**Hand-over after visit: locking bar clamp, hand-held**

The customer supplies welding shops, body repairers and joiners. Their people hold the work with one hand and need the other to close, lock and release the clamp. Today they fetch a second person for wide jobs.

What they need:

- Takes work from thin sheet up to at least 400 mm.
- Reaches at least 65 mm in from the edge of the work, past a 30 mm flange that is turned up or down along that edge.
- Contact faces 35 to 50 mm across, which settle on surfaces up to 10° off square.
- At least 1 kN on the work from a hand force of no more than 300 N. It must then stay locked with no hand on it.
- Releases with one hand at 1 kN, with no more than 60 N.
- Opening it fully frees at least 10 mm, so that it lifts off over a lip.
- Setting it to a new width takes no tools and a push of no more than 15 N. It must stay at that width when picked up or turned over.
- People with small hands want to limit how far it opens.
- No more than 2 kg. Locked, it must lie in a 700 × 400 mm drawer.

It lives with weld spatter, glue, damp and oily rags. Only the work touches it; there is no mounting to match.

Volume is 20,000 a year.

The maker is an ordinary hand-tool works. It has machining, casting, plastics moulding, welding and brazing, grinding, presswork, forging, cold heading, heat treatment, painting and plating, and trade suppliers for fasteners, springs, bearings and stock metal. Steel comes in stock sections only; special drawn profiles are not to be had.

**Design reasoning**

**What the clamp has to carry**

I size for 1.3 kN, which leaves 30% over the 1 kN asked. The jaw's pad stands 93 mm from the bar's centre, so bar and frame see 1.3 kN × 93 mm = 121 N·m. Spatter and heat rule out plastic, so every piece is steel.

**Decisions**

1. **Closing with one squeeze.** A screw spindle gives the force, but needs a second hand, and covering 400 mm at 1.5 mm pitch takes 267 turns. I split the job: an arm slides along a bar for width, and a plier toggle closes the last millimetres. The toggle's middle rivet comes to rest 1.3 mm past centre on a solid stop, so the load itself keeps the handles shut. The thrust is 1.3 kN × 111/39 = 3.7 kN at the drawn setting, and about 4.5 kN with the adjusting screw fully in.

2. **Holding the arm anywhere on the bar.** Notches 10 mm apart would need up to 2.5 turns of the adjusting screw at each new width, since one turn moves the pad about 4 mm. A plain slot has no steps. The load cocks the collar, and opposite ends of its slot grip the bar's edges. The slot is 24.5 mm long and the pad 92 mm off centre, so it holds from a friction of 24.5/(2 × 92) = 0.13. Each edge then takes 1.3 × 92/24.5 = 4.9 kN, so the bar is case-hardened. A sprung 4 mm ball keeps the unloaded arm in place.

3. **A bar that does not eat the stroke.** A 25 × 8 mm bar sees about 160 MPa. At full width it bends 1.6°, which spreads the pads by 2.6 mm. A 20 × 6 mm bar would spread them about 6.5 mm. The bar is 535 mm long. Shallow panels milled in its faces save about 50 g.

4. **Fixing the bar to the handle.** One pin alone would leave 121 N·m to be held over about 11 mm between pin and handle back, or 11 kN on a 2 mm sheet. The bar is therefore brazed between the cheeks. A flush pin draws them together first.

5. **Reaching past a flange.** Straight limbs would hit it. The jaw is a C and the arm an L, with about 46 mm between pad face and limb on the jaw and 48 mm on the arm. Both are 42CrMo4 forgings, 7.6 mm thick. The jaw's 20 mm leg sees about 250 MPa.

6. **A hollow handle that guides the toggle.** A forged handle would need its channel and bore machined. I press it from 2 mm 16MnCr5: two cheeks 8 mm apart in front, then a 19 mm tubular grip with an 8 mm slot for the 7.5 mm link. The tail closes round a threaded sleeve, because 2 mm of sheet is too thin for an M10 thread.

7. **Adjustment without another joint.** The link ends in a round heel of 6.45 mm radius, which bears on the flat end of the M10 screw and slides on the grip's back. Both forces pass through the heel's centre, however the link rocks. The return spring keeps it seated, and a rivet's heads run on the slot's lips so that it cannot drop out. The contact pressure is about 1,600 MPa at the drawn setting and 1,780 MPa with the screw fully in. I estimate first yield at 1,800 MPa. A 1% margin on an estimate doesn't show that the contact holds: the hardness of heel and screw end is to be fixed and the yield worked out from it, and if that falls short the heel needs a larger radius, and the grip a wider bore to take it. An M4 set screw across the adjusting screw meets the sleeve 5 mm out. Without it the screw could be turned right out, and at 20 mm out the pads would stop 26 mm apart, the reach would fall to 54 mm and the jaw would use up its pad's tilt on one side. The cross hole leaves about 21 mm² of the screw's core, which 4.5 kN presses with about 210 MPa.

8. **Release and hand span.** The link's spur stops on the nose of a small lever in the moving handle. Pressing the lever's tail lifts the spur back across centre. The locked toggle puts 3.7 kN × 1.27 mm / 45 mm = 104 N on the nose; with lever arms of 23 and 57 mm a finger needs about 42 N before friction. An M5 limit screw meets the link's toe and stops the opening at 44°. Three turns in bring that to about 31°.

9. **Pads.** Discs of 45 mm on the jaw and 40 mm on the arm are welded to folded clevises. Each tilts 25° either way on one rivet.

**How it is made at 20,000 a year**

The volume pays for dies.

- Fixed handle, moving handle, release lever: blanked, pressed and pierced. The moving handle and lever are C45.
- Link: blanked from 7.5 mm C45. Its holes are narrower than the plate is thick, so they are drilled.
- Jaw and arm: drop-forged with 5° draft, then hardened. The jaw's sides are faced; the arm's slot is milled and broached.
- Bar: sawn from stock flat, milled and drilled.
- Sleeve, screws, bar pin and pivot rivets: cold-formed from wire. Screw threads are rolled 0.1 mm under size to leave room for nickel. The adjusting screw is drilled across and tapped M4.
- Clevises: stamped and folded from 2 mm DC01, projection-welded to S355 discs, then case-hardened.
- Handle, sleeve and bar are one steel, so the brazed frame is carbonitrided and quenched as one.
- Nickel plating protects the main pieces; the springs are blackened.
- Bought: pad, lever, heel and end-stop rivets, the drag ball and its M5 plug, and the adjusting screw's M4 stop screw.

**Order of assembly**

1. Close the handle's tail round the untapped sleeve. Fit and pin the bar, braze, tap the sleeve, harden, straighten and plate.
2. Weld the clevises to their discs; harden and plate them.
3. Rivet the lever into the moving handle. Put in the link, set its heel rivet, then its pivot rivet. Add the limit spring and screw.
4. Rivet the jaw to the moving handle, and its pad to the jaw.
5. Feed the heel into the grip and rivet the jaw between the cheeks.
6. Run in the adjusting screw, back it out, and hook on the return spring. Turn the screw in again and, through the grip's slot, drive the stop screw across it until 1.5 mm stands proud.
7. Rivet the second pad to the arm and slide the arm on. Fit ball, spring and plug, then the end stop.

**Check against the brief**

The adjusting screw goes 9 mm in and 5 mm out. It swings the jaw, so the verdicts below are for the whole of this travel.

- **Width:** met. 458 mm at the drawn setting, 432 mm fully in; the pads meet at zero.
- **Reach and flange:** met, 76 mm past a 30 mm flange at the drawn setting. The least is 106.7 − 33.5 = 73 mm, with the screw 5 mm out, and the jaw then leaves about 38 mm for the flange.
- **Contact faces:** met, 40 and 45 mm. The price is two disc sizes.
- **10° off square:** met about the rivet's axis; the least is 11.8°, fully in. The pads do not tilt the other way: missed there. Both need a ball joint instead of the rivet, and the jaw's must tilt 25 − 11.8 + 10 = 23° to serve with the screw fully in; height and cost are to be worked out.
- **Force and hand effort:** to be tested. I estimate 200 N by hand for 1.3 kN, and 200 × 4.5/3.7 = 243 N with the screw fully in.
- **Stays locked:** missed with oil on the bar, and to be tested under vibration. The toggle rests 1.3 mm past centre, but the arm slips if friction falls below 0.13, and oiled steel can give 0.1. Serrations on the bar's edge on the pads' side are not enough alone. The collar cocks by only 0.3/24.5 = 0.012, so over a 2 mm pitch its corner dips 0.02 mm and its flat slot rides on the crests. The slot also needs a tooth or a relieved lip that enters the gaps under load and clears them when the arm is slid. Its shape and strength are to be worked out, then tested with oil; the ball runs on the other edge.
- **Release:** missed when the lever is pinched against the moving handle, an estimated 73 N at 1 kN. A finger pushing the lever alone needs about 35 N. With the screw fully in, the pinch grows to 73 × 4.5/3.7 = 89 N, so the lever's rivet must move toward the nose for 1.7 times the leverage, which gives 89/1.7 = 52 N, to be tested. The tail's travel grows from 11 mm to 11 × 1.7 = 19 mm; room for it and a finger between the handles is to be worked out. The model that follows doesn't have this lever, the pads' ball joints or the arm's toothed grip on the bar yet; all three hold up its release for making.
- **Frees 10 mm:** met at full handle opening, 18 to 24 mm over the screw's travel. With the limit screw three turns in, about 10 mm is left at the drawn setting and less further out, and at full width the bar's spring-back takes 2.6 mm of it: missed there. The instructions tell the user to turn the limit screw back out for a lip, which leaves at least 18 − 2.6 = 15 mm. Whether that suits people with small hands is still to be asked of the customer; if not, the linkage must open the jaw further for the same handle angle.
- **Sliding and staying put:** to be tested. The ball's 17 N on one edge, matched on the other, gives 2 × 17 × 0.15 = 5 N of drag, against about 3 N of arm weight. Oil at 0.1 cuts the drag to 3.4 N, so the plug's depth is to be set on an oiled bar. The serrations on that other edge will add drag, so the 15 N push is to be tested with them.
- **Small hands:** met, 44° down to about 31°.
- **Mass:** met as drawn, 1.79 kg. The changes named above may add 210 g at most; their mass is to be worked out.
- **Drawer:** met, about 613 × 322 mm, or about 625 × 325 mm with the screw 5 mm out.
- **Spatter, glue and damp:** to be tested.

Weak spots, of which I accept the first two:

- The limit screw has only 2.5 turns of thread in the sheet.
- The heel only abuts its screw.
- At the sharp corners of the handle's window and notch I estimate 620 to 740 MPa, against about 1,000 MPa for the quenched core. That is to be tested, as is the braze. Every clamping repeats this stress, so the corners' fatigue life is also to be worked out before release, and the corners rounded if it is too short.

design.py (build123d, millimetres) builds the pieces and their assembly, and ends with product, the parts list, where each made piece names the folder of its shop programs. Its other words: bodies: what moves as one, the first standing still; joins: how the copies of a body hold; joints: a tree, each at 0 in the pose drawn; after: joints that move first; holds_by: the pair that keeps a setting, or hand, or load; stops: copies that meet at the end of a range; loops: pins that close a linkage; followers: pushed along until they touch; springs: their two ends; order: each copy with the way it comes from, and how far; show: about six seconds of the product at work; stands: false if it is held, hung or bolted down; yearly: how many are made in a year; spec: the ratings, loads, sizes and flows of such a product; turn: leaves its place by turning.

FILE: design.py
"""Locking bar clamp: a plier toggle closes the jaw against an arm that slides on a flat bar."""
from math import asin, atan2, cos, degrees, hypot, pi, radians, sin, tan

from build123d import *


# The handles run along x, the bar along y; z = 0 is the middle plane of the flat pieces.
# An outline is a list of corners: x, y, radius.

# Pivots
JAW_PIVOT = (0, 0)
HANDLE_PIVOT = (-6, -44.5)
LINK_PIVOT = (35, -26.5)
LEVER_PIVOT = (103, -26)
SCREW_Y = 5
HEEL = (116, SCREW_Y)  # centre of the link's round heel, which puts its pivot 1.3 past centre
PAD_X = -111
JAW_EYE = (PAD_X, -31)
ARM_EYE = (PAD_X + 1, 64.5)  # in line with the jaw's once the collar has cocked
RIVET, LEVER_RIVET, STOP_RIVET, HEEL_RIVET, BAR_PIN = 5, 3, 4, 5, 5
PIVOT, PIVOT_SHANK = 6, 5.9  # the linkage rivets: heads of a 5 rivet, and play that outlasts quench and plating
RIVET_HEAD, RIVET_HEIGHT, RIVET_DOME = 0.875, 0.6, 0.938  # radius, height and dome radius of a round head, in diameters
HOLE_PLAY = 0.1

# Bar
BAR_W, BAR_T, BAR_R, BAR_X, BAR_TIP = 25, 8, 1.5, -18, 533
BAR_ROOT, BAR_RELIEF = -2, 10.5  # the root, hollowed round the jaw's boss
TIP_CHAMFER = 1  # leads the collar on
PANEL_W, PANEL_DEPTH = 16, 0.4  # milled, since no drawn steel section is to be had
PANEL_START = 24  # the panels end under the cheeks, where the bar is brazed
WEB = BAR_T - 2 * PANEL_DEPTH
BAR_PIN_AT, BAR_PIN_HEAD = (BAR_X, 10.5), 6.5  # a flush rivet, which draws the cheeks onto the bar for the braze
STOP_AT = (BAR_X, 525)

# Fixed handle
SHEET = 2
CHANNEL_W = BAR_T + 2 * SHEET
CHEEK_R, GRIP_R, TAIL_R, TAIL_END = CHANNEL_W / 2, 9.5, 8, 165  # the tail has room for a sleeve in its full wall
BACK_Y = SCREW_Y + GRIP_R
CHEEK_L, CHEEK_RISE = 56, 7.5  # the straight front: length, degrees
# Stations along the waist: x, height of the back, outside radius
WAIST_ROWS = [(20, 18.5, CHEEK_R), (33, 16.8, 6.4), (46, 15.5, 7.5), (59, 14.8, 8.7), (72, BACK_Y, 9.4), (86, BACK_Y, GRIP_R)]
LIP_Y, LINK_SLOT, SEAM = -3, 8, 0.1
NECK_X, NECK_L = 153, 6
# Stations where the lips are curled in: x, outside radius, slot
GRIP_ROWS = [(96, GRIP_R, LINK_SLOT), (NECK_X - NECK_L, GRIP_R, LINK_SLOT), (NECK_X, TAIL_R, SEAM), (TAIL_END, TAIL_R, SEAM)]
CHEEK_OUTLINE = [(-33.5, 21.5, 3), (-33.5, -22.5, 26), (62, LIP_Y, 150), (90, LIP_Y, 0), (90, 21.5, 0)]
ANCHOR_X, ANCHOR_Y, ANCHOR_L, ANCHOR_W, ANCHOR_CUT = 74.5, 8, 11, 2.8, 2.5  # the spring's hook, a tongue punched free in the back
ANCHOR_ROOT, ANCHOR_R = (ANCHOR_X, BACK_Y - 1.3), 2 * SHEET  # its centre line is curled inward in one arc
SLEEVE_R, SLEEVE_CONE = TAIL_R - SHEET - 0.02, 4  # the sleeve's cone sits in the neck; it is tapped once it is brazed in
SLEEVE_L = TAIL_END - NECK_X + SLEEVE_CONE
SLEEVE_SIDE = [(SLEEVE_R, 0), (SLEEVE_R, TAIL_END - NECK_X), (SLEEVE_R + SLEEVE_CONE * (GRIP_R - TAIL_R) / NECK_L, SLEEVE_L)]

# Pads
JAW_PAD_D, ARM_PAD_D, PAD_T = 45, 40, 3
CLEVIS_GAP, CLEVIS_W, CLEVIS_BEND_R, CLEVIS_BEND, CLEVIS_STEP = 8.2, 19, 1.6, 135, 2
CLEVIS_OUT = CLEVIS_GAP + 2 * SHEET
FOLD_R, FOLD_BACK = CLEVIS_BEND_R + SHEET / 2, radians(CLEVIS_BEND - 90)
FOLD_Y = (CLEVIS_GAP + SHEET) / 2 + FOLD_R * (1 - 2 * cos(FOLD_BACK)) + CLEVIS_STEP * sin(FOLD_BACK)  # where the ears leave the foot
FOLD_TOP = SHEET / 2 + FOLD_R * (1 + 2 * sin(FOLD_BACK)) + CLEVIS_STEP * cos(FOLD_BACK)
# The foot has a bend relief beside each ear
FOOT_SIDE = [(CLEVIS_W / 2, FOLD_Y - 1, 0.9), (CLEVIS_W / 2 + SHEET, FOLD_Y - 1, 0.9), (CLEVIS_W / 2 + SHEET, 12, 1), (21, 0, 13.5)]
PIP_X, PIP_D, PIP_H = 12.5, 2, 0.8  # two weld projections under the foot, which the weld presses flat
EYE_HEIGHT = 13.5  # above the disc's back
EAR_SIDE = [(CLEVIS_W / 2, -2.5, 3), (6.5, 7.5, 7)]  # from the eye
PAD_TILT, JAW_PAD_POSE, ARM_PAD_POSE = 25, 4, 8

# Jaw and arm
LIMB_T, DRAFT, EDGE_R, FACE_STOCK = 7.6, 5, 1.5, 1
TIP_W, TIP_R = 20, 2  # each tip flares between the ears, and its corners stop the pad's tilt
TIP_L = TIP_R + (EYE_HEIGHT - SHEET - TIP_R - (TIP_W / 2 - TIP_R) * sin(radians(PAD_TILT))) / cos(radians(PAD_TILT))
TIP_SIDE = [(7.5, -1, 8), (TIP_W / 2, 4.5, 3), (TIP_W / 2, TIP_L, TIP_R)]  # from the eye
TIP = [*TIP_SIDE, *[(-x, y, r) for x, y, r in TIP_SIDE[::-1]]]
JAW_BOSS = [(6, -13, 10), (12, 9, 8), (-8, 9, 7), (-9, -9.5, 4), (-30, -14, 4)]  # between the cheeks
JAW_OUTLINE = [(-119, -80, 24), (-10, -79, 15), (-10, -52, 2), (1, -50, 5), (2.5, -41, 10), (6, -35, 6), *JAW_BOSS, (-30, -61, 10), (-104.5, -63, 8),
               *[(PAD_X + x, JAW_EYE[1] + y, r) for x, y, r in TIP]]
EAR_AT, EAR_R, EAR_T, EAR_HOLE = (2, -26), 6.5, 3, 3
ARM_OUTLINE = [(-104.5, 96.5, 7), (-36, 104.5, 2), (-36, 124, 2), (-122, 113, 23), *[(ARM_EYE[0] - x, ARM_EYE[1] - y, r) for x, y, r in TIP]]
COLLAR_FRONT, COLLAR_BACK, COLLAR_T, COLLAR_END_T, COLLAR_R, CROWN = 102, 126.5, 19, 15, 2, 28
BOSS_Y, BOSS_END = 117.5, 8.5  # the collar's end swells round the plug
COLLAR_OUTLINE = [(-40.5, COLLAR_FRONT, 4), (3, COLLAR_FRONT, 4), (3.5, 109, 4), (BOSS_END, 113, 5), (BOSS_END, COLLAR_BACK, 7), (-45.5, COLLAR_BACK, 4)]
SLOT_PLAY, SLOT_R = 0.3, 1.2  # the plain slot cocks on the bar's edges, and holds from a friction of 0.13
PLUG, PLUG_PITCH, PLUG_L, PLUG_SUNK, BALL = 5, 0.8, 5, 1, 4  # drag ball and its plug

# Moving handle
HANDLE_R, FLOOR_Y, HANDLE_END = 5, -35.5, 166
LIMIT_AT, LIMIT_LEAN = (28, -43), 14  # where the limit screw enters the back
HANDLE_BACK = [(-12, -68, 0), (6, LIMIT_AT[1] - (LIMIT_AT[0] - 6) * tan(radians(LIMIT_LEAN)), 6),
               (LIMIT_AT[0] + (FLOOR_Y - SHEET - LIMIT_AT[1]) / tan(radians(LIMIT_LEAN)), FLOOR_Y - SHEET, 120),
               (92, FLOOR_Y - SHEET, 60), (127, -45, 90), (172, -43.5, 0)]
GROOVES, GROOVE_START, GROOVE_PITCH, GROOVE_W, GROOVE_DEPTH, GROOVE_UP = 26, 95, 3, 1, 0.15, 2  # the grip that is coined along the back
HANDLE_OUTLINE = [(-15, -41, 6.5), (29, -21, 35), (70, -18.5, 150), (104, -20.5, 22), (124, -37.5, 24), (161, -37, 8), (172, -45, 0),
                  (172, -55, 0), (8.5, -55, 0), (5.5, -45.5, 2), (-10.5, -54.5, 6.5)]

# Release lever
LEVER_T, LEVER_W, LEVER_R, LEVER_END, RELEASE = 1.5, 7.6, 3.75, 167, 11
PADDLE_W, PADDLE_X, PADDLE_L = 15, 128, 32
NOSE_X, NOSE_Y = 74, FLOOR_Y + 5  # the nose lies on the handle's floor, and the spur bears on both its walls
NOSE_TRIM = NOSE_Y - 0.08  # less an allowance for the trimmed edge
LEVER_BACK = [(NOSE_X - 15, FLOOR_Y, 0), (88, FLOOR_Y, 30), (102, -33, 40), (124, -33, 40), (184, -21.5, 0)]
LEVER_OUTLINE = [(NOSE_X, -38, 0), (NOSE_X, NOSE_TRIM, 1), (87, NOSE_TRIM, 6), (101, -19.5, 7), (123, -28.5, 25), (163, -22, 6),
                 (170, -25, 0), (170, -38, 0)]

# Toggle link
LINK_T, TOGGLE_OPEN = 7.5, 44
# The round heel rocks in the corner between the handle's back and the screw's flat end
HEEL_R, HEEL_LEAN = 6.45, 18
HEEL_SIDE = [(-12, -HEEL_R, 30), (HEEL_R, -HEEL_R, HEEL_R - 0.01), (HEEL_R, HEEL_R, HEEL_R - 0.01), (-8, HEEL_R, 20)]  # from its centre
HEEL_OUTLINE = [(*tuple(Vector(HEEL) + Vector(x, y).rotate(Axis.Z, HEEL_LEAN))[:2], r) for x, y, r in HEEL_SIDE]
HEEL_RIVET_AT = (HEEL[0] - 0.3, HEEL[1] - 1.6)  # its heads run on the lips and keep the heel in the grip
TOE, TOE_R = (22.5, -27.5), 2.7  # lands on the limit screw
SPUR = [(70, -23, 6), (75.5, NOSE_Y, 3.5), (84, NOSE_Y, 3.5), (83, -15, 8)]  # stops on the lever's nose
LINK_OUTLINE = [(TOE[0] - TOE_R, TOE[1] - TOE_R, TOE_R), (27, TOE[1] - TOE_R, 10), (36, -35.5, 8), *SPUR, *HEEL_OUTLINE,
                (93, 1, 20), (76.5, -6, 3), (69, -18.5, 8), (59, -12, 4), (35, -19.7, 10), (TOE[0] - TOE_R, -25.5, TOE_R)]

# Screws: the rolled threads are drawn plain
PLATING_ROOM = 0.1  # they are rolled so much under size, which leaves room for the nickel on screw and nut
SCREW, SCREW_PITCH, SCREW_HEAD_D, SCREW_HEAD_L, SCREW_HEAD_X = 10, 1.5, 17.5, 7.5, 179
SCREW_END_D, SCREW_POINT = 7.5, 2  # its flat end
SCREW_L = SCREW_HEAD_X - HEEL[0] - HEEL_R
SCREW_IN, SCREW_OUT = 9, 5  # its travel; inward the thread runs out, outward its stop screw meets the sleeve
SCREW_PLAIN = SCREW_HEAD_X - TAIL_END - SCREW_IN
OUT_STOP, OUT_STOP_L, OUT_STOP_KEY, OUT_STOP_END = 4, 12, 2, 6.5  # the stop screw, and how far its end stands from the axis
OUT_STOP_X = TAIL_END - SLEEVE_L - SCREW_OUT - OUT_STOP / 2
KNURL_PITCH, KNURL_DEPTH = 1.8, 0.35
LIMIT, LIMIT_PITCH, LIMIT_HEAD_D, LIMIT_HEAD_L = 5, 0.8, 10, 3.5
LIMIT_L = 14  # it runs in the handle's tapped back, and its tip limits how far the handles open
LIMIT_PLACE = Pos(*LIMIT_AT) * Rot(0, 0, LIMIT_LEAN) * Rot(90, 0, 0)  # z points out of the handle's back
OPEN_TOE = Pos(*LINK_PIVOT) * Rot(0, 0, TOGGLE_OPEN) * Pos(Vector(TOE) - Vector(LINK_PIVOT))
LIMIT_OUT = LIMIT_L + (LIMIT_PLACE.inverse() * OPEN_TOE).position.Z + TOE_R

# Springs: outside diameter, wire
RETURN_D, RETURN_WIRE = 7, 1.1
LIMIT_SPRING_D, LIMIT_WIRE = 7.2, 0.8
DRAG_D, DRAG_WIRE = 3.8, 0.6  # behind the drag ball
HOOK_AT = (ANCHOR_X - 1.5, ANCHOR_Y)
RETURN_L = hypot(HOOK_AT[0] - EAR_AT[0], HOOK_AT[1] - EAR_AT[1])
BALL_X = BAR_X + BAR_W / 2 + BALL / 2
PLUG_X, PLUG_THREAD = BOSS_END - PLUG_SUNK, PLUG_SUNK + PLUG_L + 2
DRAG_L = PLUG_X - PLUG_L - BALL_X - BALL / 2 * cos(asin((DRAG_D - 2 * DRAG_WIRE) / BALL))

# The arm's travel: to the cheeks, to where the pads meet as the toggle passes centre, and to the stop's dome
HOME = CHEEK_OUTLINE[0][1] - COLLAR_FRONT
SHUT = JAW_EYE[1] - ARM_EYE[1] + 2 * (EYE_HEIGHT + PAD_T) + 0.1
WIDE = STOP_AT[1] - 0.75 * STOP_RIVET - COLLAR_BACK

MID = JAW_PAD_D / 2  # height of the middle plane
DEEP = 50  # beyond any wall or lip


def rounded(corners, close=True):
    """The line through these corners, each with its radius."""
    radii = [r for _, _, r in corners]
    with BuildLine() as line:
        FilletPolyline([c[:2] for c in corners], radius=radii if close else radii[1:-1], close=close)
    return line.wire()


def profile(corners):
    face = Face(rounded(corners))
    return face if face.normal_at().Z > 0 else -face


def through(at, d):
    """A hole across the tool."""
    return Pos(*at) * Solid.make_cylinder(d / 2, DEEP, Plane.XY.offset(-DEEP / 2))


def channel(x, back, r, leg=DEEP, slot=0):
    """The fixed handle's section at x: a round back with straight legs, or with lips curled in to a slot."""
    y, edges, lips = back - r, [], []
    for a in (r, r - SHEET):
        edges.append(Edge.make_three_point_arc((y, a), (y + a, 0), (y, -a)))
        for side in (1, -1):
            lips.append((y - a * cos(asin(slot / 2 / a)), side * slot / 2) if slot else (y - leg, side * a))
            edges.append(Edge.make_tangent_arc((y, side * a), (-1, 0), lips[-1]) if slot else Edge.make_line((y, side * a), lips[-1]))
    return Plane.YZ.offset(x) * Face(Wire([*edges, Edge.make_line(lips[0], lips[2]), Edge.make_line(lips[1], lips[3])]))


def handle_front():
    """The fixed handle's cheeks and waist."""
    with BuildPart() as part:
        loft([channel(*row) for row in WAIST_ROWS])
        extrude(channel(*WAIST_ROWS[0]), CHEEK_L, dir=(-1, tan(radians(CHEEK_RISE)), 0))
        extrude(profile(CHEEK_OUTLINE), DEEP, both=True, mode=Mode.INTERSECT)
        with Locations((BAR_X + BAR_W / 2, 0)):  # notch for the bar
            Box(DEEP, DEEP, BAR_T, align=(Align.MAX, Align.CENTER, Align.CENTER), mode=Mode.SUBTRACT)
        add(through(JAW_PIVOT, PIVOT + HOLE_PLAY), mode=Mode.SUBTRACT)
        with Locations(*[Plane((*BAR_PIN_AT, side * CHANNEL_W / 2), z_dir=(0, 0, side)) for side in (1, -1)]):
            CounterSinkHole((BAR_PIN + HOLE_PLAY) / 2, BAR_PIN_HEAD / 2, 2 * SHEET, 90)
    return part.part


def make_fixed_handle():
    with BuildPart() as part:
        with BuildSketch(Plane.XY.shift_origin((0, SCREW_Y, 0))):  # grip, neck and tail
            Polygon(*[(x, -r) for x, r, _ in GRIP_ROWS], *[(x, SHEET - r) for x, r, _ in GRIP_ROWS[::-1]], align=None)
        revolve(axis=Axis((0, SCREW_Y, 0), (1, 0, 0)))
        with BuildSketch(Plane.XZ.offset(-SCREW_Y)):  # the slot guides the link, and closes to a seam
            Polygon(*[(x, -slot / 2) for x, _, slot in GRIP_ROWS], *[(x, slot / 2) for x, _, slot in GRIP_ROWS[::-1]], align=None)
        extrude(amount=DEEP, mode=Mode.SUBTRACT)
        loft([channel(*WAIST_ROWS[-1], leg=SCREW_Y - LIP_Y), channel(GRIP_ROWS[0][0], BACK_Y, GRIP_R, slot=LINK_SLOT)])
        add(handle_front())
        with Locations((ANCHOR_X, BACK_Y)):  # the hook and the window that it leaves
            Box(ANCHOR_L + ANCHOR_CUT, 4 * SHEET, ANCHOR_W + 2 * ANCHOR_CUT, align=(Align.MAX, Align.CENTER, Align.CENTER), mode=Mode.SUBTRACT)
        with BuildSketch():
            with BuildLine():
                PolarLine(ANCHOR_ROOT, 1.5, 0)
                JernArc(ANCHOR_ROOT, (-1, 0), ANCHOR_R, degrees(ANCHOR_L / ANCHOR_R))
            trace(line_width=SHEET)
        extrude(amount=ANCHOR_W / 2, both=True)
    return part.part


def make_sleeve():
    with BuildPart() as part:
        with BuildSketch(Plane.XZ):
            Polygon((SCREW / 2, 0), *SLEEVE_SIDE, (SCREW / 2, SLEEVE_L), align=None)
        revolve()
    return part.part


def make_bar():
    with BuildPart() as part:
        with BuildSketch(Plane.XZ.offset(-BAR_ROOT)), Locations((BAR_X, 0)):
            RectangleRounded(BAR_W, BAR_T, BAR_R)
        extrude(amount=BAR_ROOT - BAR_TIP)
        for view, middle, size in ((Plane.XY, BAR_X, BAR_W), (Plane.ZY, 0, BAR_T)):  # chamfers on the tip
            with BuildSketch(view) as side_view, Locations((middle, BAR_TIP)):
                Rectangle(size, 2 * BAR_TIP, align=(Align.CENTER, Align.MAX))
                chamfer(side_view.vertices().group_by(Axis.Y)[-1], TIP_CHAMFER)
            extrude(amount=DEEP, both=True, mode=Mode.INTERSECT)
        for side in (1, -1):  # sunk panel on each face
            with BuildSketch(Plane.XY.offset(side * BAR_T / 2)), Locations((BAR_X, (PANEL_START + BAR_TIP + PANEL_W) / 2)):
                SlotCenterToCenter(BAR_TIP + PANEL_W - PANEL_START, PANEL_W, rotation=90)
            extrude(amount=-side * PANEL_DEPTH, mode=Mode.SUBTRACT)
        add([through(JAW_PIVOT, 2 * BAR_RELIEF), through(BAR_PIN_AT, BAR_PIN + HOLE_PLAY), through(STOP_AT, STOP_RIVET + HOLE_PLAY)], mode=Mode.SUBTRACT)
    return part.part


def make_bar_pin():
    r, head, end = BAR_PIN / 2, BAR_PIN_HEAD / 2, CHANNEL_W / 2
    with BuildPart() as part:
        with BuildSketch(Plane.XZ):
            Polygon((0, 0), (r, 0), (r, end - head + r), (head, end), (0, end), align=None)
        revolve()
        mirror(about=Plane.XY)
    return part.part


def forged(corners, thickness):
    """Half a flat forging, drafted from its middle plane, with round edges."""
    with BuildPart() as part:
        extrude(profile(corners), thickness / 2)
        draft(part.faces() - part.faces().filter_by(Axis.Z), Plane.XY, DRAFT)
        fillet(part.edges().group_by(Axis.Z)[-1], EDGE_R)
    return part.part


def jaw_forging():
    with BuildPart() as recess:  # thins the ear for the spring's hook
        with BuildSketch(Plane.XY.offset(EAR_T / 2)), Locations((EAR_AT[0] + EAR_R, EAR_AT[1])):
            SlotCenterToCenter(2 * EAR_R, 2 * EAR_R)
        extrude(amount=LIMB_T / 2, taper=-2 * DRAFT)
        fillet(recess.edges().group_by(Axis.Z)[0], 1)
    with BuildPart() as part:
        add(forged(JAW_OUTLINE, LIMB_T + 2 * FACE_STOCK))
        add(recess.part, mode=Mode.SUBTRACT)
        mirror(about=Plane.XY)
    return part.part


def make_jaw():
    with BuildPart() as part:
        add(jaw_forging())
        Box(400, 400, LIMB_T, mode=Mode.INTERSECT)  # faced sides
        add([through(at, PIVOT + HOLE_PLAY) for at in (JAW_PIVOT, HANDLE_PIVOT)], mode=Mode.SUBTRACT)
        add([through(JAW_EYE, RIVET + HOLE_PLAY), through(EAR_AT, EAR_HOLE)], mode=Mode.SUBTRACT)
    return part.part


def arm_forging():
    with BuildPart() as collar:
        extrude(profile(COLLAR_OUTLINE), COLLAR_T / 2 + 1, taper=DRAFT)
        with BuildSketch(Plane.XZ):  # crown
            with BuildLine():
                crown = ThreePointArc((BAR_X - CROWN, COLLAR_END_T / 2), (BAR_X, COLLAR_T / 2), (BAR_X + CROWN, COLLAR_END_T / 2))
                Polyline(crown @ 0, (BAR_X - CROWN, 0), (BAR_X + CROWN, 0), crown @ 1)
            make_face()
        extrude(amount=-2 * COLLAR_BACK, mode=Mode.INTERSECT)
        fillet(collar.faces().sort_by(Axis.Z)[-1].edges(), COLLAR_R)
    with BuildPart() as part:
        add(collar.part)
        add(forged(ARM_OUTLINE, LIMB_T))
        fillet(part.edges(Select.NEW).filter_by_position(Axis.Z, 0.1, DEEP), COLLAR_R)
        mirror(about=Plane.XY)
    return part.part


def make_arm():
    with BuildPart() as part:
        add(arm_forging())
        with BuildSketch(Plane.XZ), Locations((BAR_X, 0)):
            RectangleRounded(BAR_W + SLOT_PLAY, BAR_T + SLOT_PLAY, SLOT_R)
        extrude(amount=-2 * COLLAR_BACK, mode=Mode.SUBTRACT)
        with Locations(Plane((BOSS_END, BOSS_Y, 0), z_dir=(1, 0, 0))):
            CounterBoreHole((PLUG - PLUG_PITCH) / 2, PLUG / 2, PLUG_THREAD, BOSS_END - BAR_X)  # M5, then the ball's bore
        add(through(ARM_EYE, RIVET + HOLE_PLAY), mode=Mode.SUBTRACT)
    return part.part


def trough(back, width, r, wall=0):
    """The outside of a U that runs along this back, or the room inside its wall."""
    path = rounded(back, close=False)
    with BuildPart() as part:
        with BuildSketch(Plane(path @ 0, x_dir=(0, 0, -1), z_dir=path % 0)), Locations((0, wall)):
            RectangleRounded(width - 2 * wall, 38, r - wall, align=(Align.CENTER, Align.MIN))
        sweep(path=path)
    return part.part

def tail_end(x, width):
    """All that lies ahead of a tail that is rounded off at x."""
    with BuildPart() as part:
        with BuildSketch(Plane.XZ), Locations((x, 0)):
            RectangleRounded(4 * DEEP, width + 0.5, width / 2 - 1, align=(Align.MAX, Align.CENTER))
        extrude(amount=2 * DEEP)
    return part.part


def handle_body():
    """The outside of the moving handle's U, with the grooves of its grip."""
    path = rounded(HANDLE_BACK, close=False)
    spots = [(GROOVE_START + i * GROOVE_PITCH) / path.length for i in range(GROOVES)]
    with BuildPart() as grooves:
        with Locations(*[Plane(path @ u, x_dir=(0, 0, -1), z_dir=path % u) for u in spots]):
            Box(CHANNEL_W, 2 * GROOVE_UP, GROOVE_W)
        add(trough(HANDLE_BACK, CHANNEL_W, HANDLE_R, GROOVE_DEPTH), mode=Mode.SUBTRACT)
    return trough(HANDLE_BACK, CHANNEL_W, HANDLE_R) - grooves.part

def make_moving_handle():
    with BuildPart() as part:
        add(handle_body())
        add(trough(HANDLE_BACK, CHANNEL_W, HANDLE_R, SHEET), mode=Mode.SUBTRACT)
        extrude(profile(HANDLE_OUTLINE), DEEP, both=True, mode=Mode.INTERSECT)
        add(tail_end(HANDLE_END, CHANNEL_W), mode=Mode.INTERSECT)
        add([through(at, PIVOT + HOLE_PLAY) for at in (HANDLE_PIVOT, LINK_PIVOT)], mode=Mode.SUBTRACT)
        add(through(LEVER_PIVOT, LEVER_RIVET + HOLE_PLAY), mode=Mode.SUBTRACT)
        with Locations(LIMIT_PLACE):
            Hole(LIMIT / 2, 3 * SHEET)  # M5
    return part.part


def lever_body(wall=0):
    """The lever's U, which widens into a paddle."""
    path = rounded(LEVER_BACK, close=False)
    with BuildPart() as part:
        for step in range(31):
            place = Plane(path @ (step / 30), x_dir=(0, 0, -1), z_dir=path % (step / 30))
            flare = min(max((place.origin.X - PADDLE_X) / PADDLE_L, 0), 1)
            width = LEVER_W + (PADDLE_W - LEVER_W) * sin(radians(90 * flare)) ** 2
            with BuildSketch(place), Locations((0, wall)):
                RectangleRounded(width - 2 * wall, 22, LEVER_R - wall, align=(Align.CENTER, Align.MIN))
        loft()
    return part.part


def make_lever():
    with BuildPart() as part:
        add(lever_body())
        extrude(profile(LEVER_OUTLINE), DEEP, both=True, mode=Mode.INTERSECT)
        add(tail_end(LEVER_END, PADDLE_W), mode=Mode.INTERSECT)
        add(lever_body(LEVER_T), mode=Mode.SUBTRACT)
        add(through(LEVER_PIVOT, LEVER_RIVET + HOLE_PLAY), mode=Mode.SUBTRACT)
    return part.part


def make_link():
    with BuildPart() as part:
        extrude(profile(LINK_OUTLINE), LINK_T / 2, both=True)
        add([through(LINK_PIVOT, PIVOT + HOLE_PLAY), through(HEEL_RIVET_AT, HEEL_RIVET + HOLE_PLAY)], mode=Mode.SUBTRACT)
    return part.part


def make_disc(d):
    with BuildPart() as part:
        Cylinder(d / 2, PAD_T, align=(Align.CENTER, Align.CENTER, Align.MAX))
    return part.part


def both_sides(corners):
    """These corners, then their mirror images across x = 0."""
    return [*corners, *[(-x, y, r) for x, y, r in corners[::-1]]]


def foot_outline(ear):
    """The clevis' foot, with this half outline of an ear on each side."""
    upper = both_sides([*FOOT_SIDE[::-1], *ear])
    return [*upper, *[(x, -y, r) for x, y, r in upper[-2:0:-1]]]


def make_clevis():
    """A foot with two ears, which fold over and then stand up beside the limb."""
    with BuildPart() as part:
        with BuildSketch(Plane.YZ):
            with BuildLine():
                fold = JernArc((FOLD_Y, SHEET / 2), (1, 0), FOLD_R, CLEVIS_BEND)
                step = PolarLine(fold @ 1, CLEVIS_STEP, CLEVIS_BEND)
                rise = JernArc(step @ 1, step % 1, FOLD_R, 90 - CLEVIS_BEND)
                PolarLine(rise @ 1, EYE_HEIGHT, 90)
            trace(line_width=SHEET)
        extrude(amount=CLEVIS_W / 2, both=True)
        with BuildSketch(Plane.XZ), Locations((0, EYE_HEIGHT)):
            add(profile(both_sides([(CLEVIS_W / 2, -EYE_HEIGHT - 1, 0), *EAR_SIDE])))
            Circle((RIVET + HOLE_PLAY) / 2, mode=Mode.SUBTRACT)
        extrude(amount=DEEP, both=True, mode=Mode.INTERSECT)
        mirror(about=Plane.XZ)
        extrude(profile(foot_outline([(CLEVIS_W / 2, FOLD_Y, 0)])), SHEET)
    return part.part


def knurl(d, z, rows):
    """The diamond dents of a knurl round a head, in staggered rows about the height z."""
    count = round(pi * d / KNURL_PITCH)
    with BuildPart() as dent:
        with BuildSketch(Plane.YZ.offset(d / 2 + 0.05)):
            RegularPolygon(0.44 * KNURL_PITCH, 4)
        extrude(amount=-KNURL_DEPTH, taper=45)
    return [Pos(0, 0, z + (row - (rows - 1) / 2) * KNURL_PITCH / 2) * place * dent.part
            for row in range(rows) for place in PolarLocations(0, count, 180 / count * row).local_locations]


def make_screw():
    end, head, top = SCREW_END_D / 2, SCREW_HEAD_D / 2, SCREW_L + SCREW_HEAD_L
    with BuildPart() as part:
        with BuildSketch(Plane.XZ):
            add(profile([(0, 0, 0), (end, 0, 0), (SCREW / 2, SCREW_POINT, 0), (SCREW / 2, SCREW_L, 0),
                         (head, SCREW_L, 1), (head, top, 1), (0, top, 0)]))
        revolve()
        with Locations((0, 0, OUT_STOP_X - HEEL[0] - HEEL_R)):  # M4, for the stop screw
            Cylinder(OUT_STOP / 2, DEEP, rotation=(90, 0, 0), mode=Mode.SUBTRACT)
        add(knurl(SCREW_HEAD_D, SCREW_L + SCREW_HEAD_L / 2, rows=5), mode=Mode.SUBTRACT)
    return part.part


def make_limit_screw():
    with BuildPart() as part:
        Cylinder(LIMIT_HEAD_D / 2, LIMIT_HEAD_L, align=(Align.CENTER, Align.CENTER, Align.MIN))
        fillet(part.edges().filter_by(GeomType.CIRCLE), 0.5)
        add(knurl(LIMIT_HEAD_D, LIMIT_HEAD_L / 2, rows=2), mode=Mode.SUBTRACT)
        Cylinder(LIMIT / 2, LIMIT_L, align=(Align.CENTER, Align.CENTER, Align.MAX))
    return part.part


def make_spring(d, wire, length):
    with BuildPart() as part:
        with BuildSketch():
            Circle(d / 2)
            Circle(d / 2 - wire, mode=Mode.SUBTRACT)
        extrude(amount=length)
    return part.part


def make_return_spring():
    with BuildPart() as part:
        add(make_spring(RETURN_D, RETURN_WIRE, RETURN_L))
        with Locations((0, 0, 0), (0, 0, RETURN_L)):  # each end is a loop that straddles its ear
            Box(EAR_T + 0.4, RETURN_D, 1.8 * RETURN_D, mode=Mode.SUBTRACT)
    return part.part


def rivet(d, grip, shank=None):
    r = (shank or d) / 2
    with BuildPart() as part:
        with BuildSketch(Plane.XZ):
            with BuildLine():
                head = RadiusArc((RIVET_HEAD * d, 0), (0, RIVET_HEIGHT * d), -RIVET_DOME * d)
                tail = RadiusArc((0, -grip - RIVET_HEIGHT * d), (RIVET_HEAD * d, -grip), -RIVET_DOME * d)
                Polyline(head @ 0, (r, 0), (r, -grip), tail @ 1)
                Line(head @ 1, tail @ 0)
            make_face()
        revolve()
    return part.part


def make_pivot_rivet():
    return rivet(RIVET, CHANNEL_W, PIVOT_SHANK)


def plug(d=PLUG, length=PLUG_L, key=2.5):
    """A set screw, with its socket at the top."""
    with BuildPart() as part:
        Cylinder(d / 2, length, align=(Align.CENTER, Align.CENTER, Align.MAX))
        chamfer(part.edges().sort_by(Axis.Z)[0], 0.6)
        with BuildSketch():
            RegularPolygon(key / 2, 6, major_radius=False)
        extrude(amount=-2.3, mode=Mode.SUBTRACT)
    return part.part


if __name__ == "__main__":
    mid, along_x = Pos(0, 0, MID), Rot(0, 90, 0)
    jaw_pad = mid * Pos(*JAW_EYE) * Rot(0, 0, JAW_PAD_POSE) * Rot(90, 0, 0) * Pos(0, 0, -EYE_HEIGHT)
    arm_pad = mid * Pos(*ARM_EYE) * Rot(0, 0, ARM_PAD_POSE) * Rot(-90, 0, 0) * Pos(0, 0, -EYE_HEIGHT)
    clevis, pivot_rivet, pad_rivet = make_clevis(), make_pivot_rivet(), rivet(RIVET, CLEVIS_OUT)
    spring_lean = degrees(atan2(HOOK_AT[1] - EAR_AT[1], HOOK_AT[0] - EAR_AT[0]))
    assembly = Compound(children=[
        mid * make_fixed_handle(),  # Fixed handle-1
        mid * Pos(TAIL_END, SCREW_Y) * Rot(0, -90, 0) * make_sleeve(),  # Sleeve-1
        mid * make_bar(),  # Bar-1
        mid * Pos(*BAR_PIN_AT) * make_bar_pin(),  # Bar pin-1
        mid * Pos(*STOP_AT, WEB / 2) * rivet(STOP_RIVET, WEB),  # End stop-1
        mid * make_jaw(),  # Jaw-1
        mid * make_moving_handle(),  # Moving handle-1
        mid * make_link(),  # Link-1
        mid * Pos(*HEEL_RIVET_AT, LINK_T / 2) * rivet(HEEL_RIVET, LINK_T),  # Heel rivet-1
        mid * make_lever(),  # Release lever-1
        *[mid * Pos(*at, CHANNEL_W / 2) * pivot_rivet for at in (JAW_PIVOT, HANDLE_PIVOT, LINK_PIVOT)],  # Pivot rivet
        mid * Pos(*LEVER_PIVOT, CHANNEL_W / 2) * rivet(LEVER_RIVET, CHANNEL_W),  # Lever rivet-1
        mid * Pos(HEEL[0] + HEEL_R, SCREW_Y) * along_x * make_screw(),  # Adjusting screw-1
        mid * Pos(OUT_STOP_X, SCREW_Y - OUT_STOP_END) * Rot(90, 0, 0) * plug(OUT_STOP, OUT_STOP_L, OUT_STOP_KEY),  # Stop screw-1
        mid * LIMIT_PLACE * Pos(0, 0, LIMIT_OUT) * make_limit_screw(),  # Limit screw-1
        mid * LIMIT_PLACE * make_spring(LIMIT_SPRING_D, LIMIT_WIRE, LIMIT_OUT),  # Limit spring-1
        mid * Pos(*EAR_AT) * Rot(0, 0, spring_lean) * along_x * make_return_spring(),  # Return spring-1
        mid * make_arm(),  # Arm-1
        mid * Pos(BALL_X, BOSS_Y) * Sphere(BALL / 2),  # Drag ball-1
        mid * Pos(PLUG_X - PLUG_L - DRAG_L, BOSS_Y) * along_x * make_spring(DRAG_D, DRAG_WIRE, DRAG_L),  # Drag spring-1
        mid * Pos(PLUG_X, BOSS_Y) * along_x * plug(),  # Plug-1
        jaw_pad * make_disc(JAW_PAD_D),  # Jaw pad-1
        arm_pad * make_disc(ARM_PAD_D),  # Arm pad-1
        *[place * clevis for place in (jaw_pad, arm_pad)],  # Clevis
        *[mid * Pos(*at, CLEVIS_OUT / 2) * pad_rivet for at in (JAW_EYE, ARM_EYE)],  # Pad rivet
    ])


def at(xy):
    return [*xy, MID]


def along_limit(length):
    return [LIMIT_AT[i] + length * LIMIT_WAY[i] for i in (0, 1)]


def made(folder, material, finish="nickel", **more):
    return {"folder": folder, "material": material, "finish": finish, **more}


def thread(male, d, pitch, z0, z1):
    return [{"male": male, "d": d, "pitch": pitch, "from": [0, 0, z0], "to": [0, 0, z1]}]


ALLOY, CARBON, MILD, FORMING = "alloy steel 42CrMo4", "steel C45", "structural steel S355", "steel DC01"
CASE, BORON, SOFT = "case-hardening steel 16MnCr5", "bolt steel 23MnB4", "cold-heading steel C10C"
CLAMPING = 1300  # newtons between the pads
JAW_OPEN = 11  # degrees that the jaw opens with the handles
UP, DOWN = [0, 0, 1], [0, 0, -1]
LIMIT_WAY = [sin(radians(LIMIT_LEAN)), -cos(radians(LIMIT_LEAN)), 0]
PADS_SQUARE = {"jaw pad": -JAW_PAD_POSE, "arm pad": -ARM_PAD_POSE}
product = {
    "name": "Locking bar clamp",
    "yearly": 20000,
    "stands": False,
    "pieces": {
        # Its tail is closed round the untapped sleeve; then the frame is riveted, brazed, tapped, hardened and plated as one
        "Fixed handle": made("fixed_handle", CASE, set=True),
        "Sleeve": made("sleeve", CASE, threads=thread(False, SCREW, SCREW_PITCH, 0, SLEEVE_L)),
        "Bar": made("bar", CASE),
        "Bar pin": made("bar_pin", SOFT, set=True),
        "Jaw": made("jaw", ALLOY),
        "Arm": made("arm", ALLOY),
        "Moving handle": made("moving_handle", CARBON, threads=[
            {"male": False, "d": LIMIT, "pitch": LIMIT_PITCH, "from": [*LIMIT_AT, 0], "to": [*along_limit(-SHEET), 0]}]),
        "Link": made("link", CARBON),
        "Release lever": made("release_lever", CARBON),
        "Jaw pad": made("jaw_pad", MILD),
        "Arm pad": made("arm_pad", MILD),
        "Clevis": made("clevis", FORMING, set=True),  # the weld presses its projections flat
        "Adjusting screw": made("adjusting_screw", BORON, threads=thread(True, SCREW, SCREW_PITCH, SCREW_POINT, SCREW_L - SCREW_PLAIN)),
        "Limit screw": made("limit_screw", SOFT, threads=thread(True, LIMIT, LIMIT_PITCH, -LIMIT_L, -1)),
        "Return spring": made("return_spring", "spring steel", "blackened steel"),
        "Limit spring": made("limit_spring", "spring steel", "blackened steel"),
        "Drag spring": made("drag_spring", "spring steel", "blackened steel"),
        "Pivot rivet": made("pivot_rivet", BORON, set=True),
        "Pad rivet": {"bought": f"RIVET {RIVET}x{CLEVIS_OUT:g}", "finish": "nickel"},
        "Lever rivet": {"bought": f"RIVET {LEVER_RIVET}x{CHANNEL_W:g}", "finish": "nickel"},
        "Heel rivet": {"bought": f"RIVET {HEEL_RIVET}x{LINK_T}"},
        "End stop": {"bought": f"RIVET {STOP_RIVET}x{WEB:g}", "finish": "nickel"},
        "Drag ball": {"bought": f"BALL {BALL}"},
        "Plug": {"bought": f"ISO4026 M{PLUG}x{PLUG_L}", "finish": "blackened steel"},  # with a locking patch; its depth sets the drag
        "Stop screw": {"bought": f"ISO4026 M{OUT_STOP}x{OUT_STOP_L}", "finish": "blackened steel"},  # with a locking patch
    },
    "bodies": {
        "frame": ["Fixed handle-1"],
        "screw": ["Adjusting screw-1", "Stop screw-1"],
        "jaw": ["Jaw-1"],
        "handle": ["Moving handle-1", "Pivot rivet-2", "Pivot rivet-3", "Lever rivet-1", "Limit spring-1"],
        "link": ["Link-1", "Heel rivet-1"],
        "lever": ["Release lever-1"],
        "limit": ["Limit screw-1"],
        "arm": ["Arm-1", "Plug-1", "Drag spring-1"],
        "ball": ["Drag ball-1"],
        "jaw pad": ["Jaw pad-1", "Clevis-1", "Pad rivet-1"],
        "arm pad": ["Arm pad-1", "Clevis-2", "Pad rivet-2"],
    },
    "joins": [
        ["Sleeve-1", "Fixed handle-1", "braze"], ["Bar-1", "Fixed handle-1", "braze"], ["Bar pin-1", "Bar-1", "braze"],
        ["Bar pin-1", "Fixed handle-1", "stake"],
        ["Pivot rivet-1", "Fixed handle-1", "stake"], *[[f"Pivot rivet-{i}", "Moving handle-1", "stake"] for i in (2, 3)],
        ["Clevis-1", "Jaw pad-1", "weld"], ["Clevis-2", "Arm pad-1", "weld"],  # projection welds, centred by the electrodes' nests
    ],
    "joints": [
        # The heel slides and rocks in the grip; heel and jaw follow the toggle and the screw through the loops
        {"name": "heel", "type": "turn-slide", "on": "frame", "moves": "link", "at": at(HEEL), "axis": [1, 0, 0], "about": UP,
         "range": [-SCREW_IN, SCREW_OUT]},
        {"name": "toggle", "type": "hinge", "on": "link", "moves": "handle", "at": at(LINK_PIVOT), "axis": DOWN, "range": [0, TOGGLE_OPEN]},
        {"name": "jaw", "type": "hinge", "on": "frame", "moves": "jaw", "at": at(JAW_PIVOT), "axis": UP},
        # Inward it goes to the end of its thread; outward its stop screw meets the sleeve
        {"name": "adjust", "type": "screw", "on": "frame", "moves": "screw", "at": at(HEEL), "axis": [-1, 0, 0], "pitch": SCREW_PITCH,
         "range": [-360 * SCREW_OUT / SCREW_PITCH, 360 * SCREW_IN / SCREW_PITCH], "after": {"toggle": 20}},
        {"name": "release", "type": "hinge", "on": "handle", "moves": "lever", "at": at(LEVER_PIVOT), "axis": DOWN,
         "range": [0, RELEASE], "after": {"toggle": 8}, "holds_by": "hand"},
        # Three turns in narrow the handles' opening; about two more close its spring solid
        {"name": "limit", "type": "screw", "on": "handle", "moves": "limit", "at": at(LIMIT_AT), "axis": [-v for v in LIMIT_WAY],
         "pitch": LIMIT_PITCH, "range": [0, 1080]},
        # The ball holds the free arm; under load the collar cocks and bites the bar's edges
        {"name": "slide", "type": "slide", "on": "frame", "moves": "arm", "at": at((BAR_X, BOSS_Y)), "axis": [0, 1, 0],
         "range": [HOME, WIDE], "after": {"toggle": TOGGLE_OPEN, **PADS_SQUARE, "jaw pad": -JAW_PAD_POSE - JAW_OPEN}, "holds_by": ["Drag ball-1", "Bar-1"]},
        {"name": "drag", "type": "slide", "on": "arm", "moves": "ball", "at": at((BALL_X, BOSS_Y)), "axis": [1, 0, 0],
         "range": [-SLOT_PLAY / 2, SLOT_PLAY / 2]},
        {"name": "jaw pad", "type": "hinge", "on": "jaw", "moves": "jaw pad", "at": at(JAW_EYE), "axis": UP,
         "range": [-PAD_TILT - JAW_PAD_POSE, PAD_TILT - JAW_PAD_POSE], "holds_by": "load"},
        {"name": "arm pad", "type": "hinge", "on": "arm", "moves": "arm pad", "at": at(ARM_EYE), "axis": UP,
         "range": [-PAD_TILT - ARM_PAD_POSE, PAD_TILT - ARM_PAD_POSE], "holds_by": "load"},
    ],
    # The jaw's rivet; and the round heel, which the return spring and the load hold against the screw's flat end
    "loops": [{"between": ["handle", "jaw"], "at": at(HANDLE_PIVOT), "axis": UP},
              {"between": ["link", "screw"], "type": "ball", "at": at(HEEL), "axis": [1, 0, 0]}],
    "followers": [{"joint": "drag", "between": ["Drag ball-1", "Bar-1"], "toward": -1}],
    "stops": [
        {"joint": "toggle", "at": 0, "between": ["Link-1", "Release lever-1"]},
        {"joint": "toggle", "at": TOGGLE_OPEN, "between": ["Link-1", "Limit screw-1"]},
        {"joint": "release", "at": 0, "between": ["Release lever-1", "Moving handle-1"]},
        {"joint": "adjust", "at": -360 * SCREW_OUT / SCREW_PITCH, "between": ["Stop screw-1", "Sleeve-1"]},
        {"joint": "slide", "at": HOME, "between": ["Arm-1", "Fixed handle-1"]},
        {"joint": "slide", "at": WIDE, "between": ["Arm-1", "End stop-1"]},
        *[{"joint": "jaw pad", "at": tilt - JAW_PAD_POSE, "between": ["Clevis-1", "Jaw-1"]} for tilt in (-PAD_TILT, PAD_TILT)],
        *[{"joint": "arm pad", "at": tilt - ARM_PAD_POSE, "between": ["Clevis-2", "Arm-1"]} for tilt in (-PAD_TILT, PAD_TILT)],
    ],
    "springs": [
        {"copy": "Return spring-1", "from": ["jaw", at(EAR_AT)], "to": ["frame", at(HOOK_AT)]},
        {"copy": "Limit spring-1", "from": ["handle", at(LIMIT_AT)], "to": ["limit", at(along_limit(LIMIT_OUT))]},
        {"copy": "Drag spring-1", "from": ["ball", at((PLUG_X - PLUG_L - DRAG_L, BOSS_Y))], "to": ["arm", at((PLUG_X - PLUG_L, BOSS_Y))]},
    ],

    "order": [
        {"put": ["Sleeve-1"]},
        {"put": ["Fixed handle-1"], "from": [0, 1, 0], "travel": 50},
        {"put": ["Bar-1"], "from": [0, 1, 0], "travel": 30},
        {"put": ["Bar pin-1"], "from": UP, "travel": 15},
        {"group": "jaw pad", "steps": [{"put": ["Jaw pad-1"]}, {"put": ["Clevis-1"], "from": [0, -1, 0], "travel": 10}]},
        {"group": "arm pad", "steps": [{"put": ["Arm pad-1"]}, {"put": ["Clevis-2"], "from": [0, 1, 0], "travel": 10}]},
        {"group": "linkage", "steps": [
            {"put": ["Moving handle-1"]},
            {"put": ["Release lever-1"], "from": [0, 1, 0], "travel": 25},
            {"put": ["Lever rivet-1"], "from": UP, "travel": 20},
            {"put": ["Link-1"], "from": [0, 1, 0], "travel": 25},
            {"put": ["Heel rivet-1"], "from": UP, "travel": 15},
            {"put": ["Pivot rivet-3"], "from": UP, "travel": 20},
            {"put": ["Limit spring-1"], "from": LIMIT_WAY, "travel": 10},
            {"put": ["Limit screw-1"], "from": LIMIT_WAY, "travel": 20},
            {"put": ["Jaw-1"], "from": [-1, 0, 0], "travel": 40},
            {"put": ["Pivot rivet-2"], "from": UP, "travel": 20},
            {"put": ["@jaw pad"], "from": [0, 1, 0], "travel": 25},
            {"put": ["Pad rivet-1"], "from": UP, "travel": 20},
        ]},
        {"put": ["@linkage"], "turn": {"at": at(HEEL), "axis": UP, "angle": 15}, "path": [[-29, 0, 0], [0, -50, 0]]},
        {"put": ["Pivot rivet-1"], "from": UP, "travel": 20},
        {"put": ["Adjusting screw-1"], "from": [1, 0, 0], "travel": 60},
        # It goes in between the open handles and is hooked on with a rod, with the screw backed out
        {"put": ["Return spring-1"], "from": UP, "travel": 20},
        {"put": ["Stop screw-1"], "from": [0, -1, 0], "travel": 18},  # through the grip's slot, with the screw turned in again
        {"group": "arm", "steps": [
            {"put": ["Arm-1"]},
            {"put": ["@arm pad"], "from": [0, -1, 0], "travel": 25},
            {"put": ["Pad rivet-2"], "from": UP, "travel": 20},
        ]},
        {"put": ["@arm"], "from": [0, 1, 0], "travel": 490},
        {"put": ["Drag ball-1"], "from": [1, 0, 0], "travel": 20},
        {"put": ["Drag spring-1"], "from": [1, 0, 0], "travel": 20},
        {"put": ["Plug-1"], "from": [1, 0, 0], "travel": 12},
        {"put": ["End stop-1"], "from": UP, "travel": 15},
    ],
    "spec": {
        "grams": 1790,
        "work": [{"drive": "toggle", "by": "hand", "out": "jaw", "travel": 10}],  # about 200 N by hand locks it at the full load
        "loads": [{"on": "Jaw pad-1", "newtons": CLAMPING, "way": [0, -1, 0], "at": at((PAD_X, JAW_EYE[1] + EYE_HEIGHT + PAD_T))},
                  {"on": "Arm pad-1", "newtons": CLAMPING, "way": [0, 1, 0], "at": at((ARM_EYE[0], ARM_EYE[1] - EYE_HEIGHT - PAD_T))}],
    },
    "show": [
        {"move": {"toggle": 7, "release": RELEASE}, "seconds": 0.6},
        {"move": {"toggle": TOGGLE_OPEN}, "seconds": 0.6},
        {"move": {"slide": 300, "adjust": -720, **PADS_SQUARE}, "seconds": 1.4},
        {"move": {"slide": SHUT, "adjust": 0}, "seconds": 1.6},
        {"move": {"toggle": 7}, "seconds": 1},
        {"move": {"toggle": 0, "release": 0}, "seconds": 0.5},
    ],
}
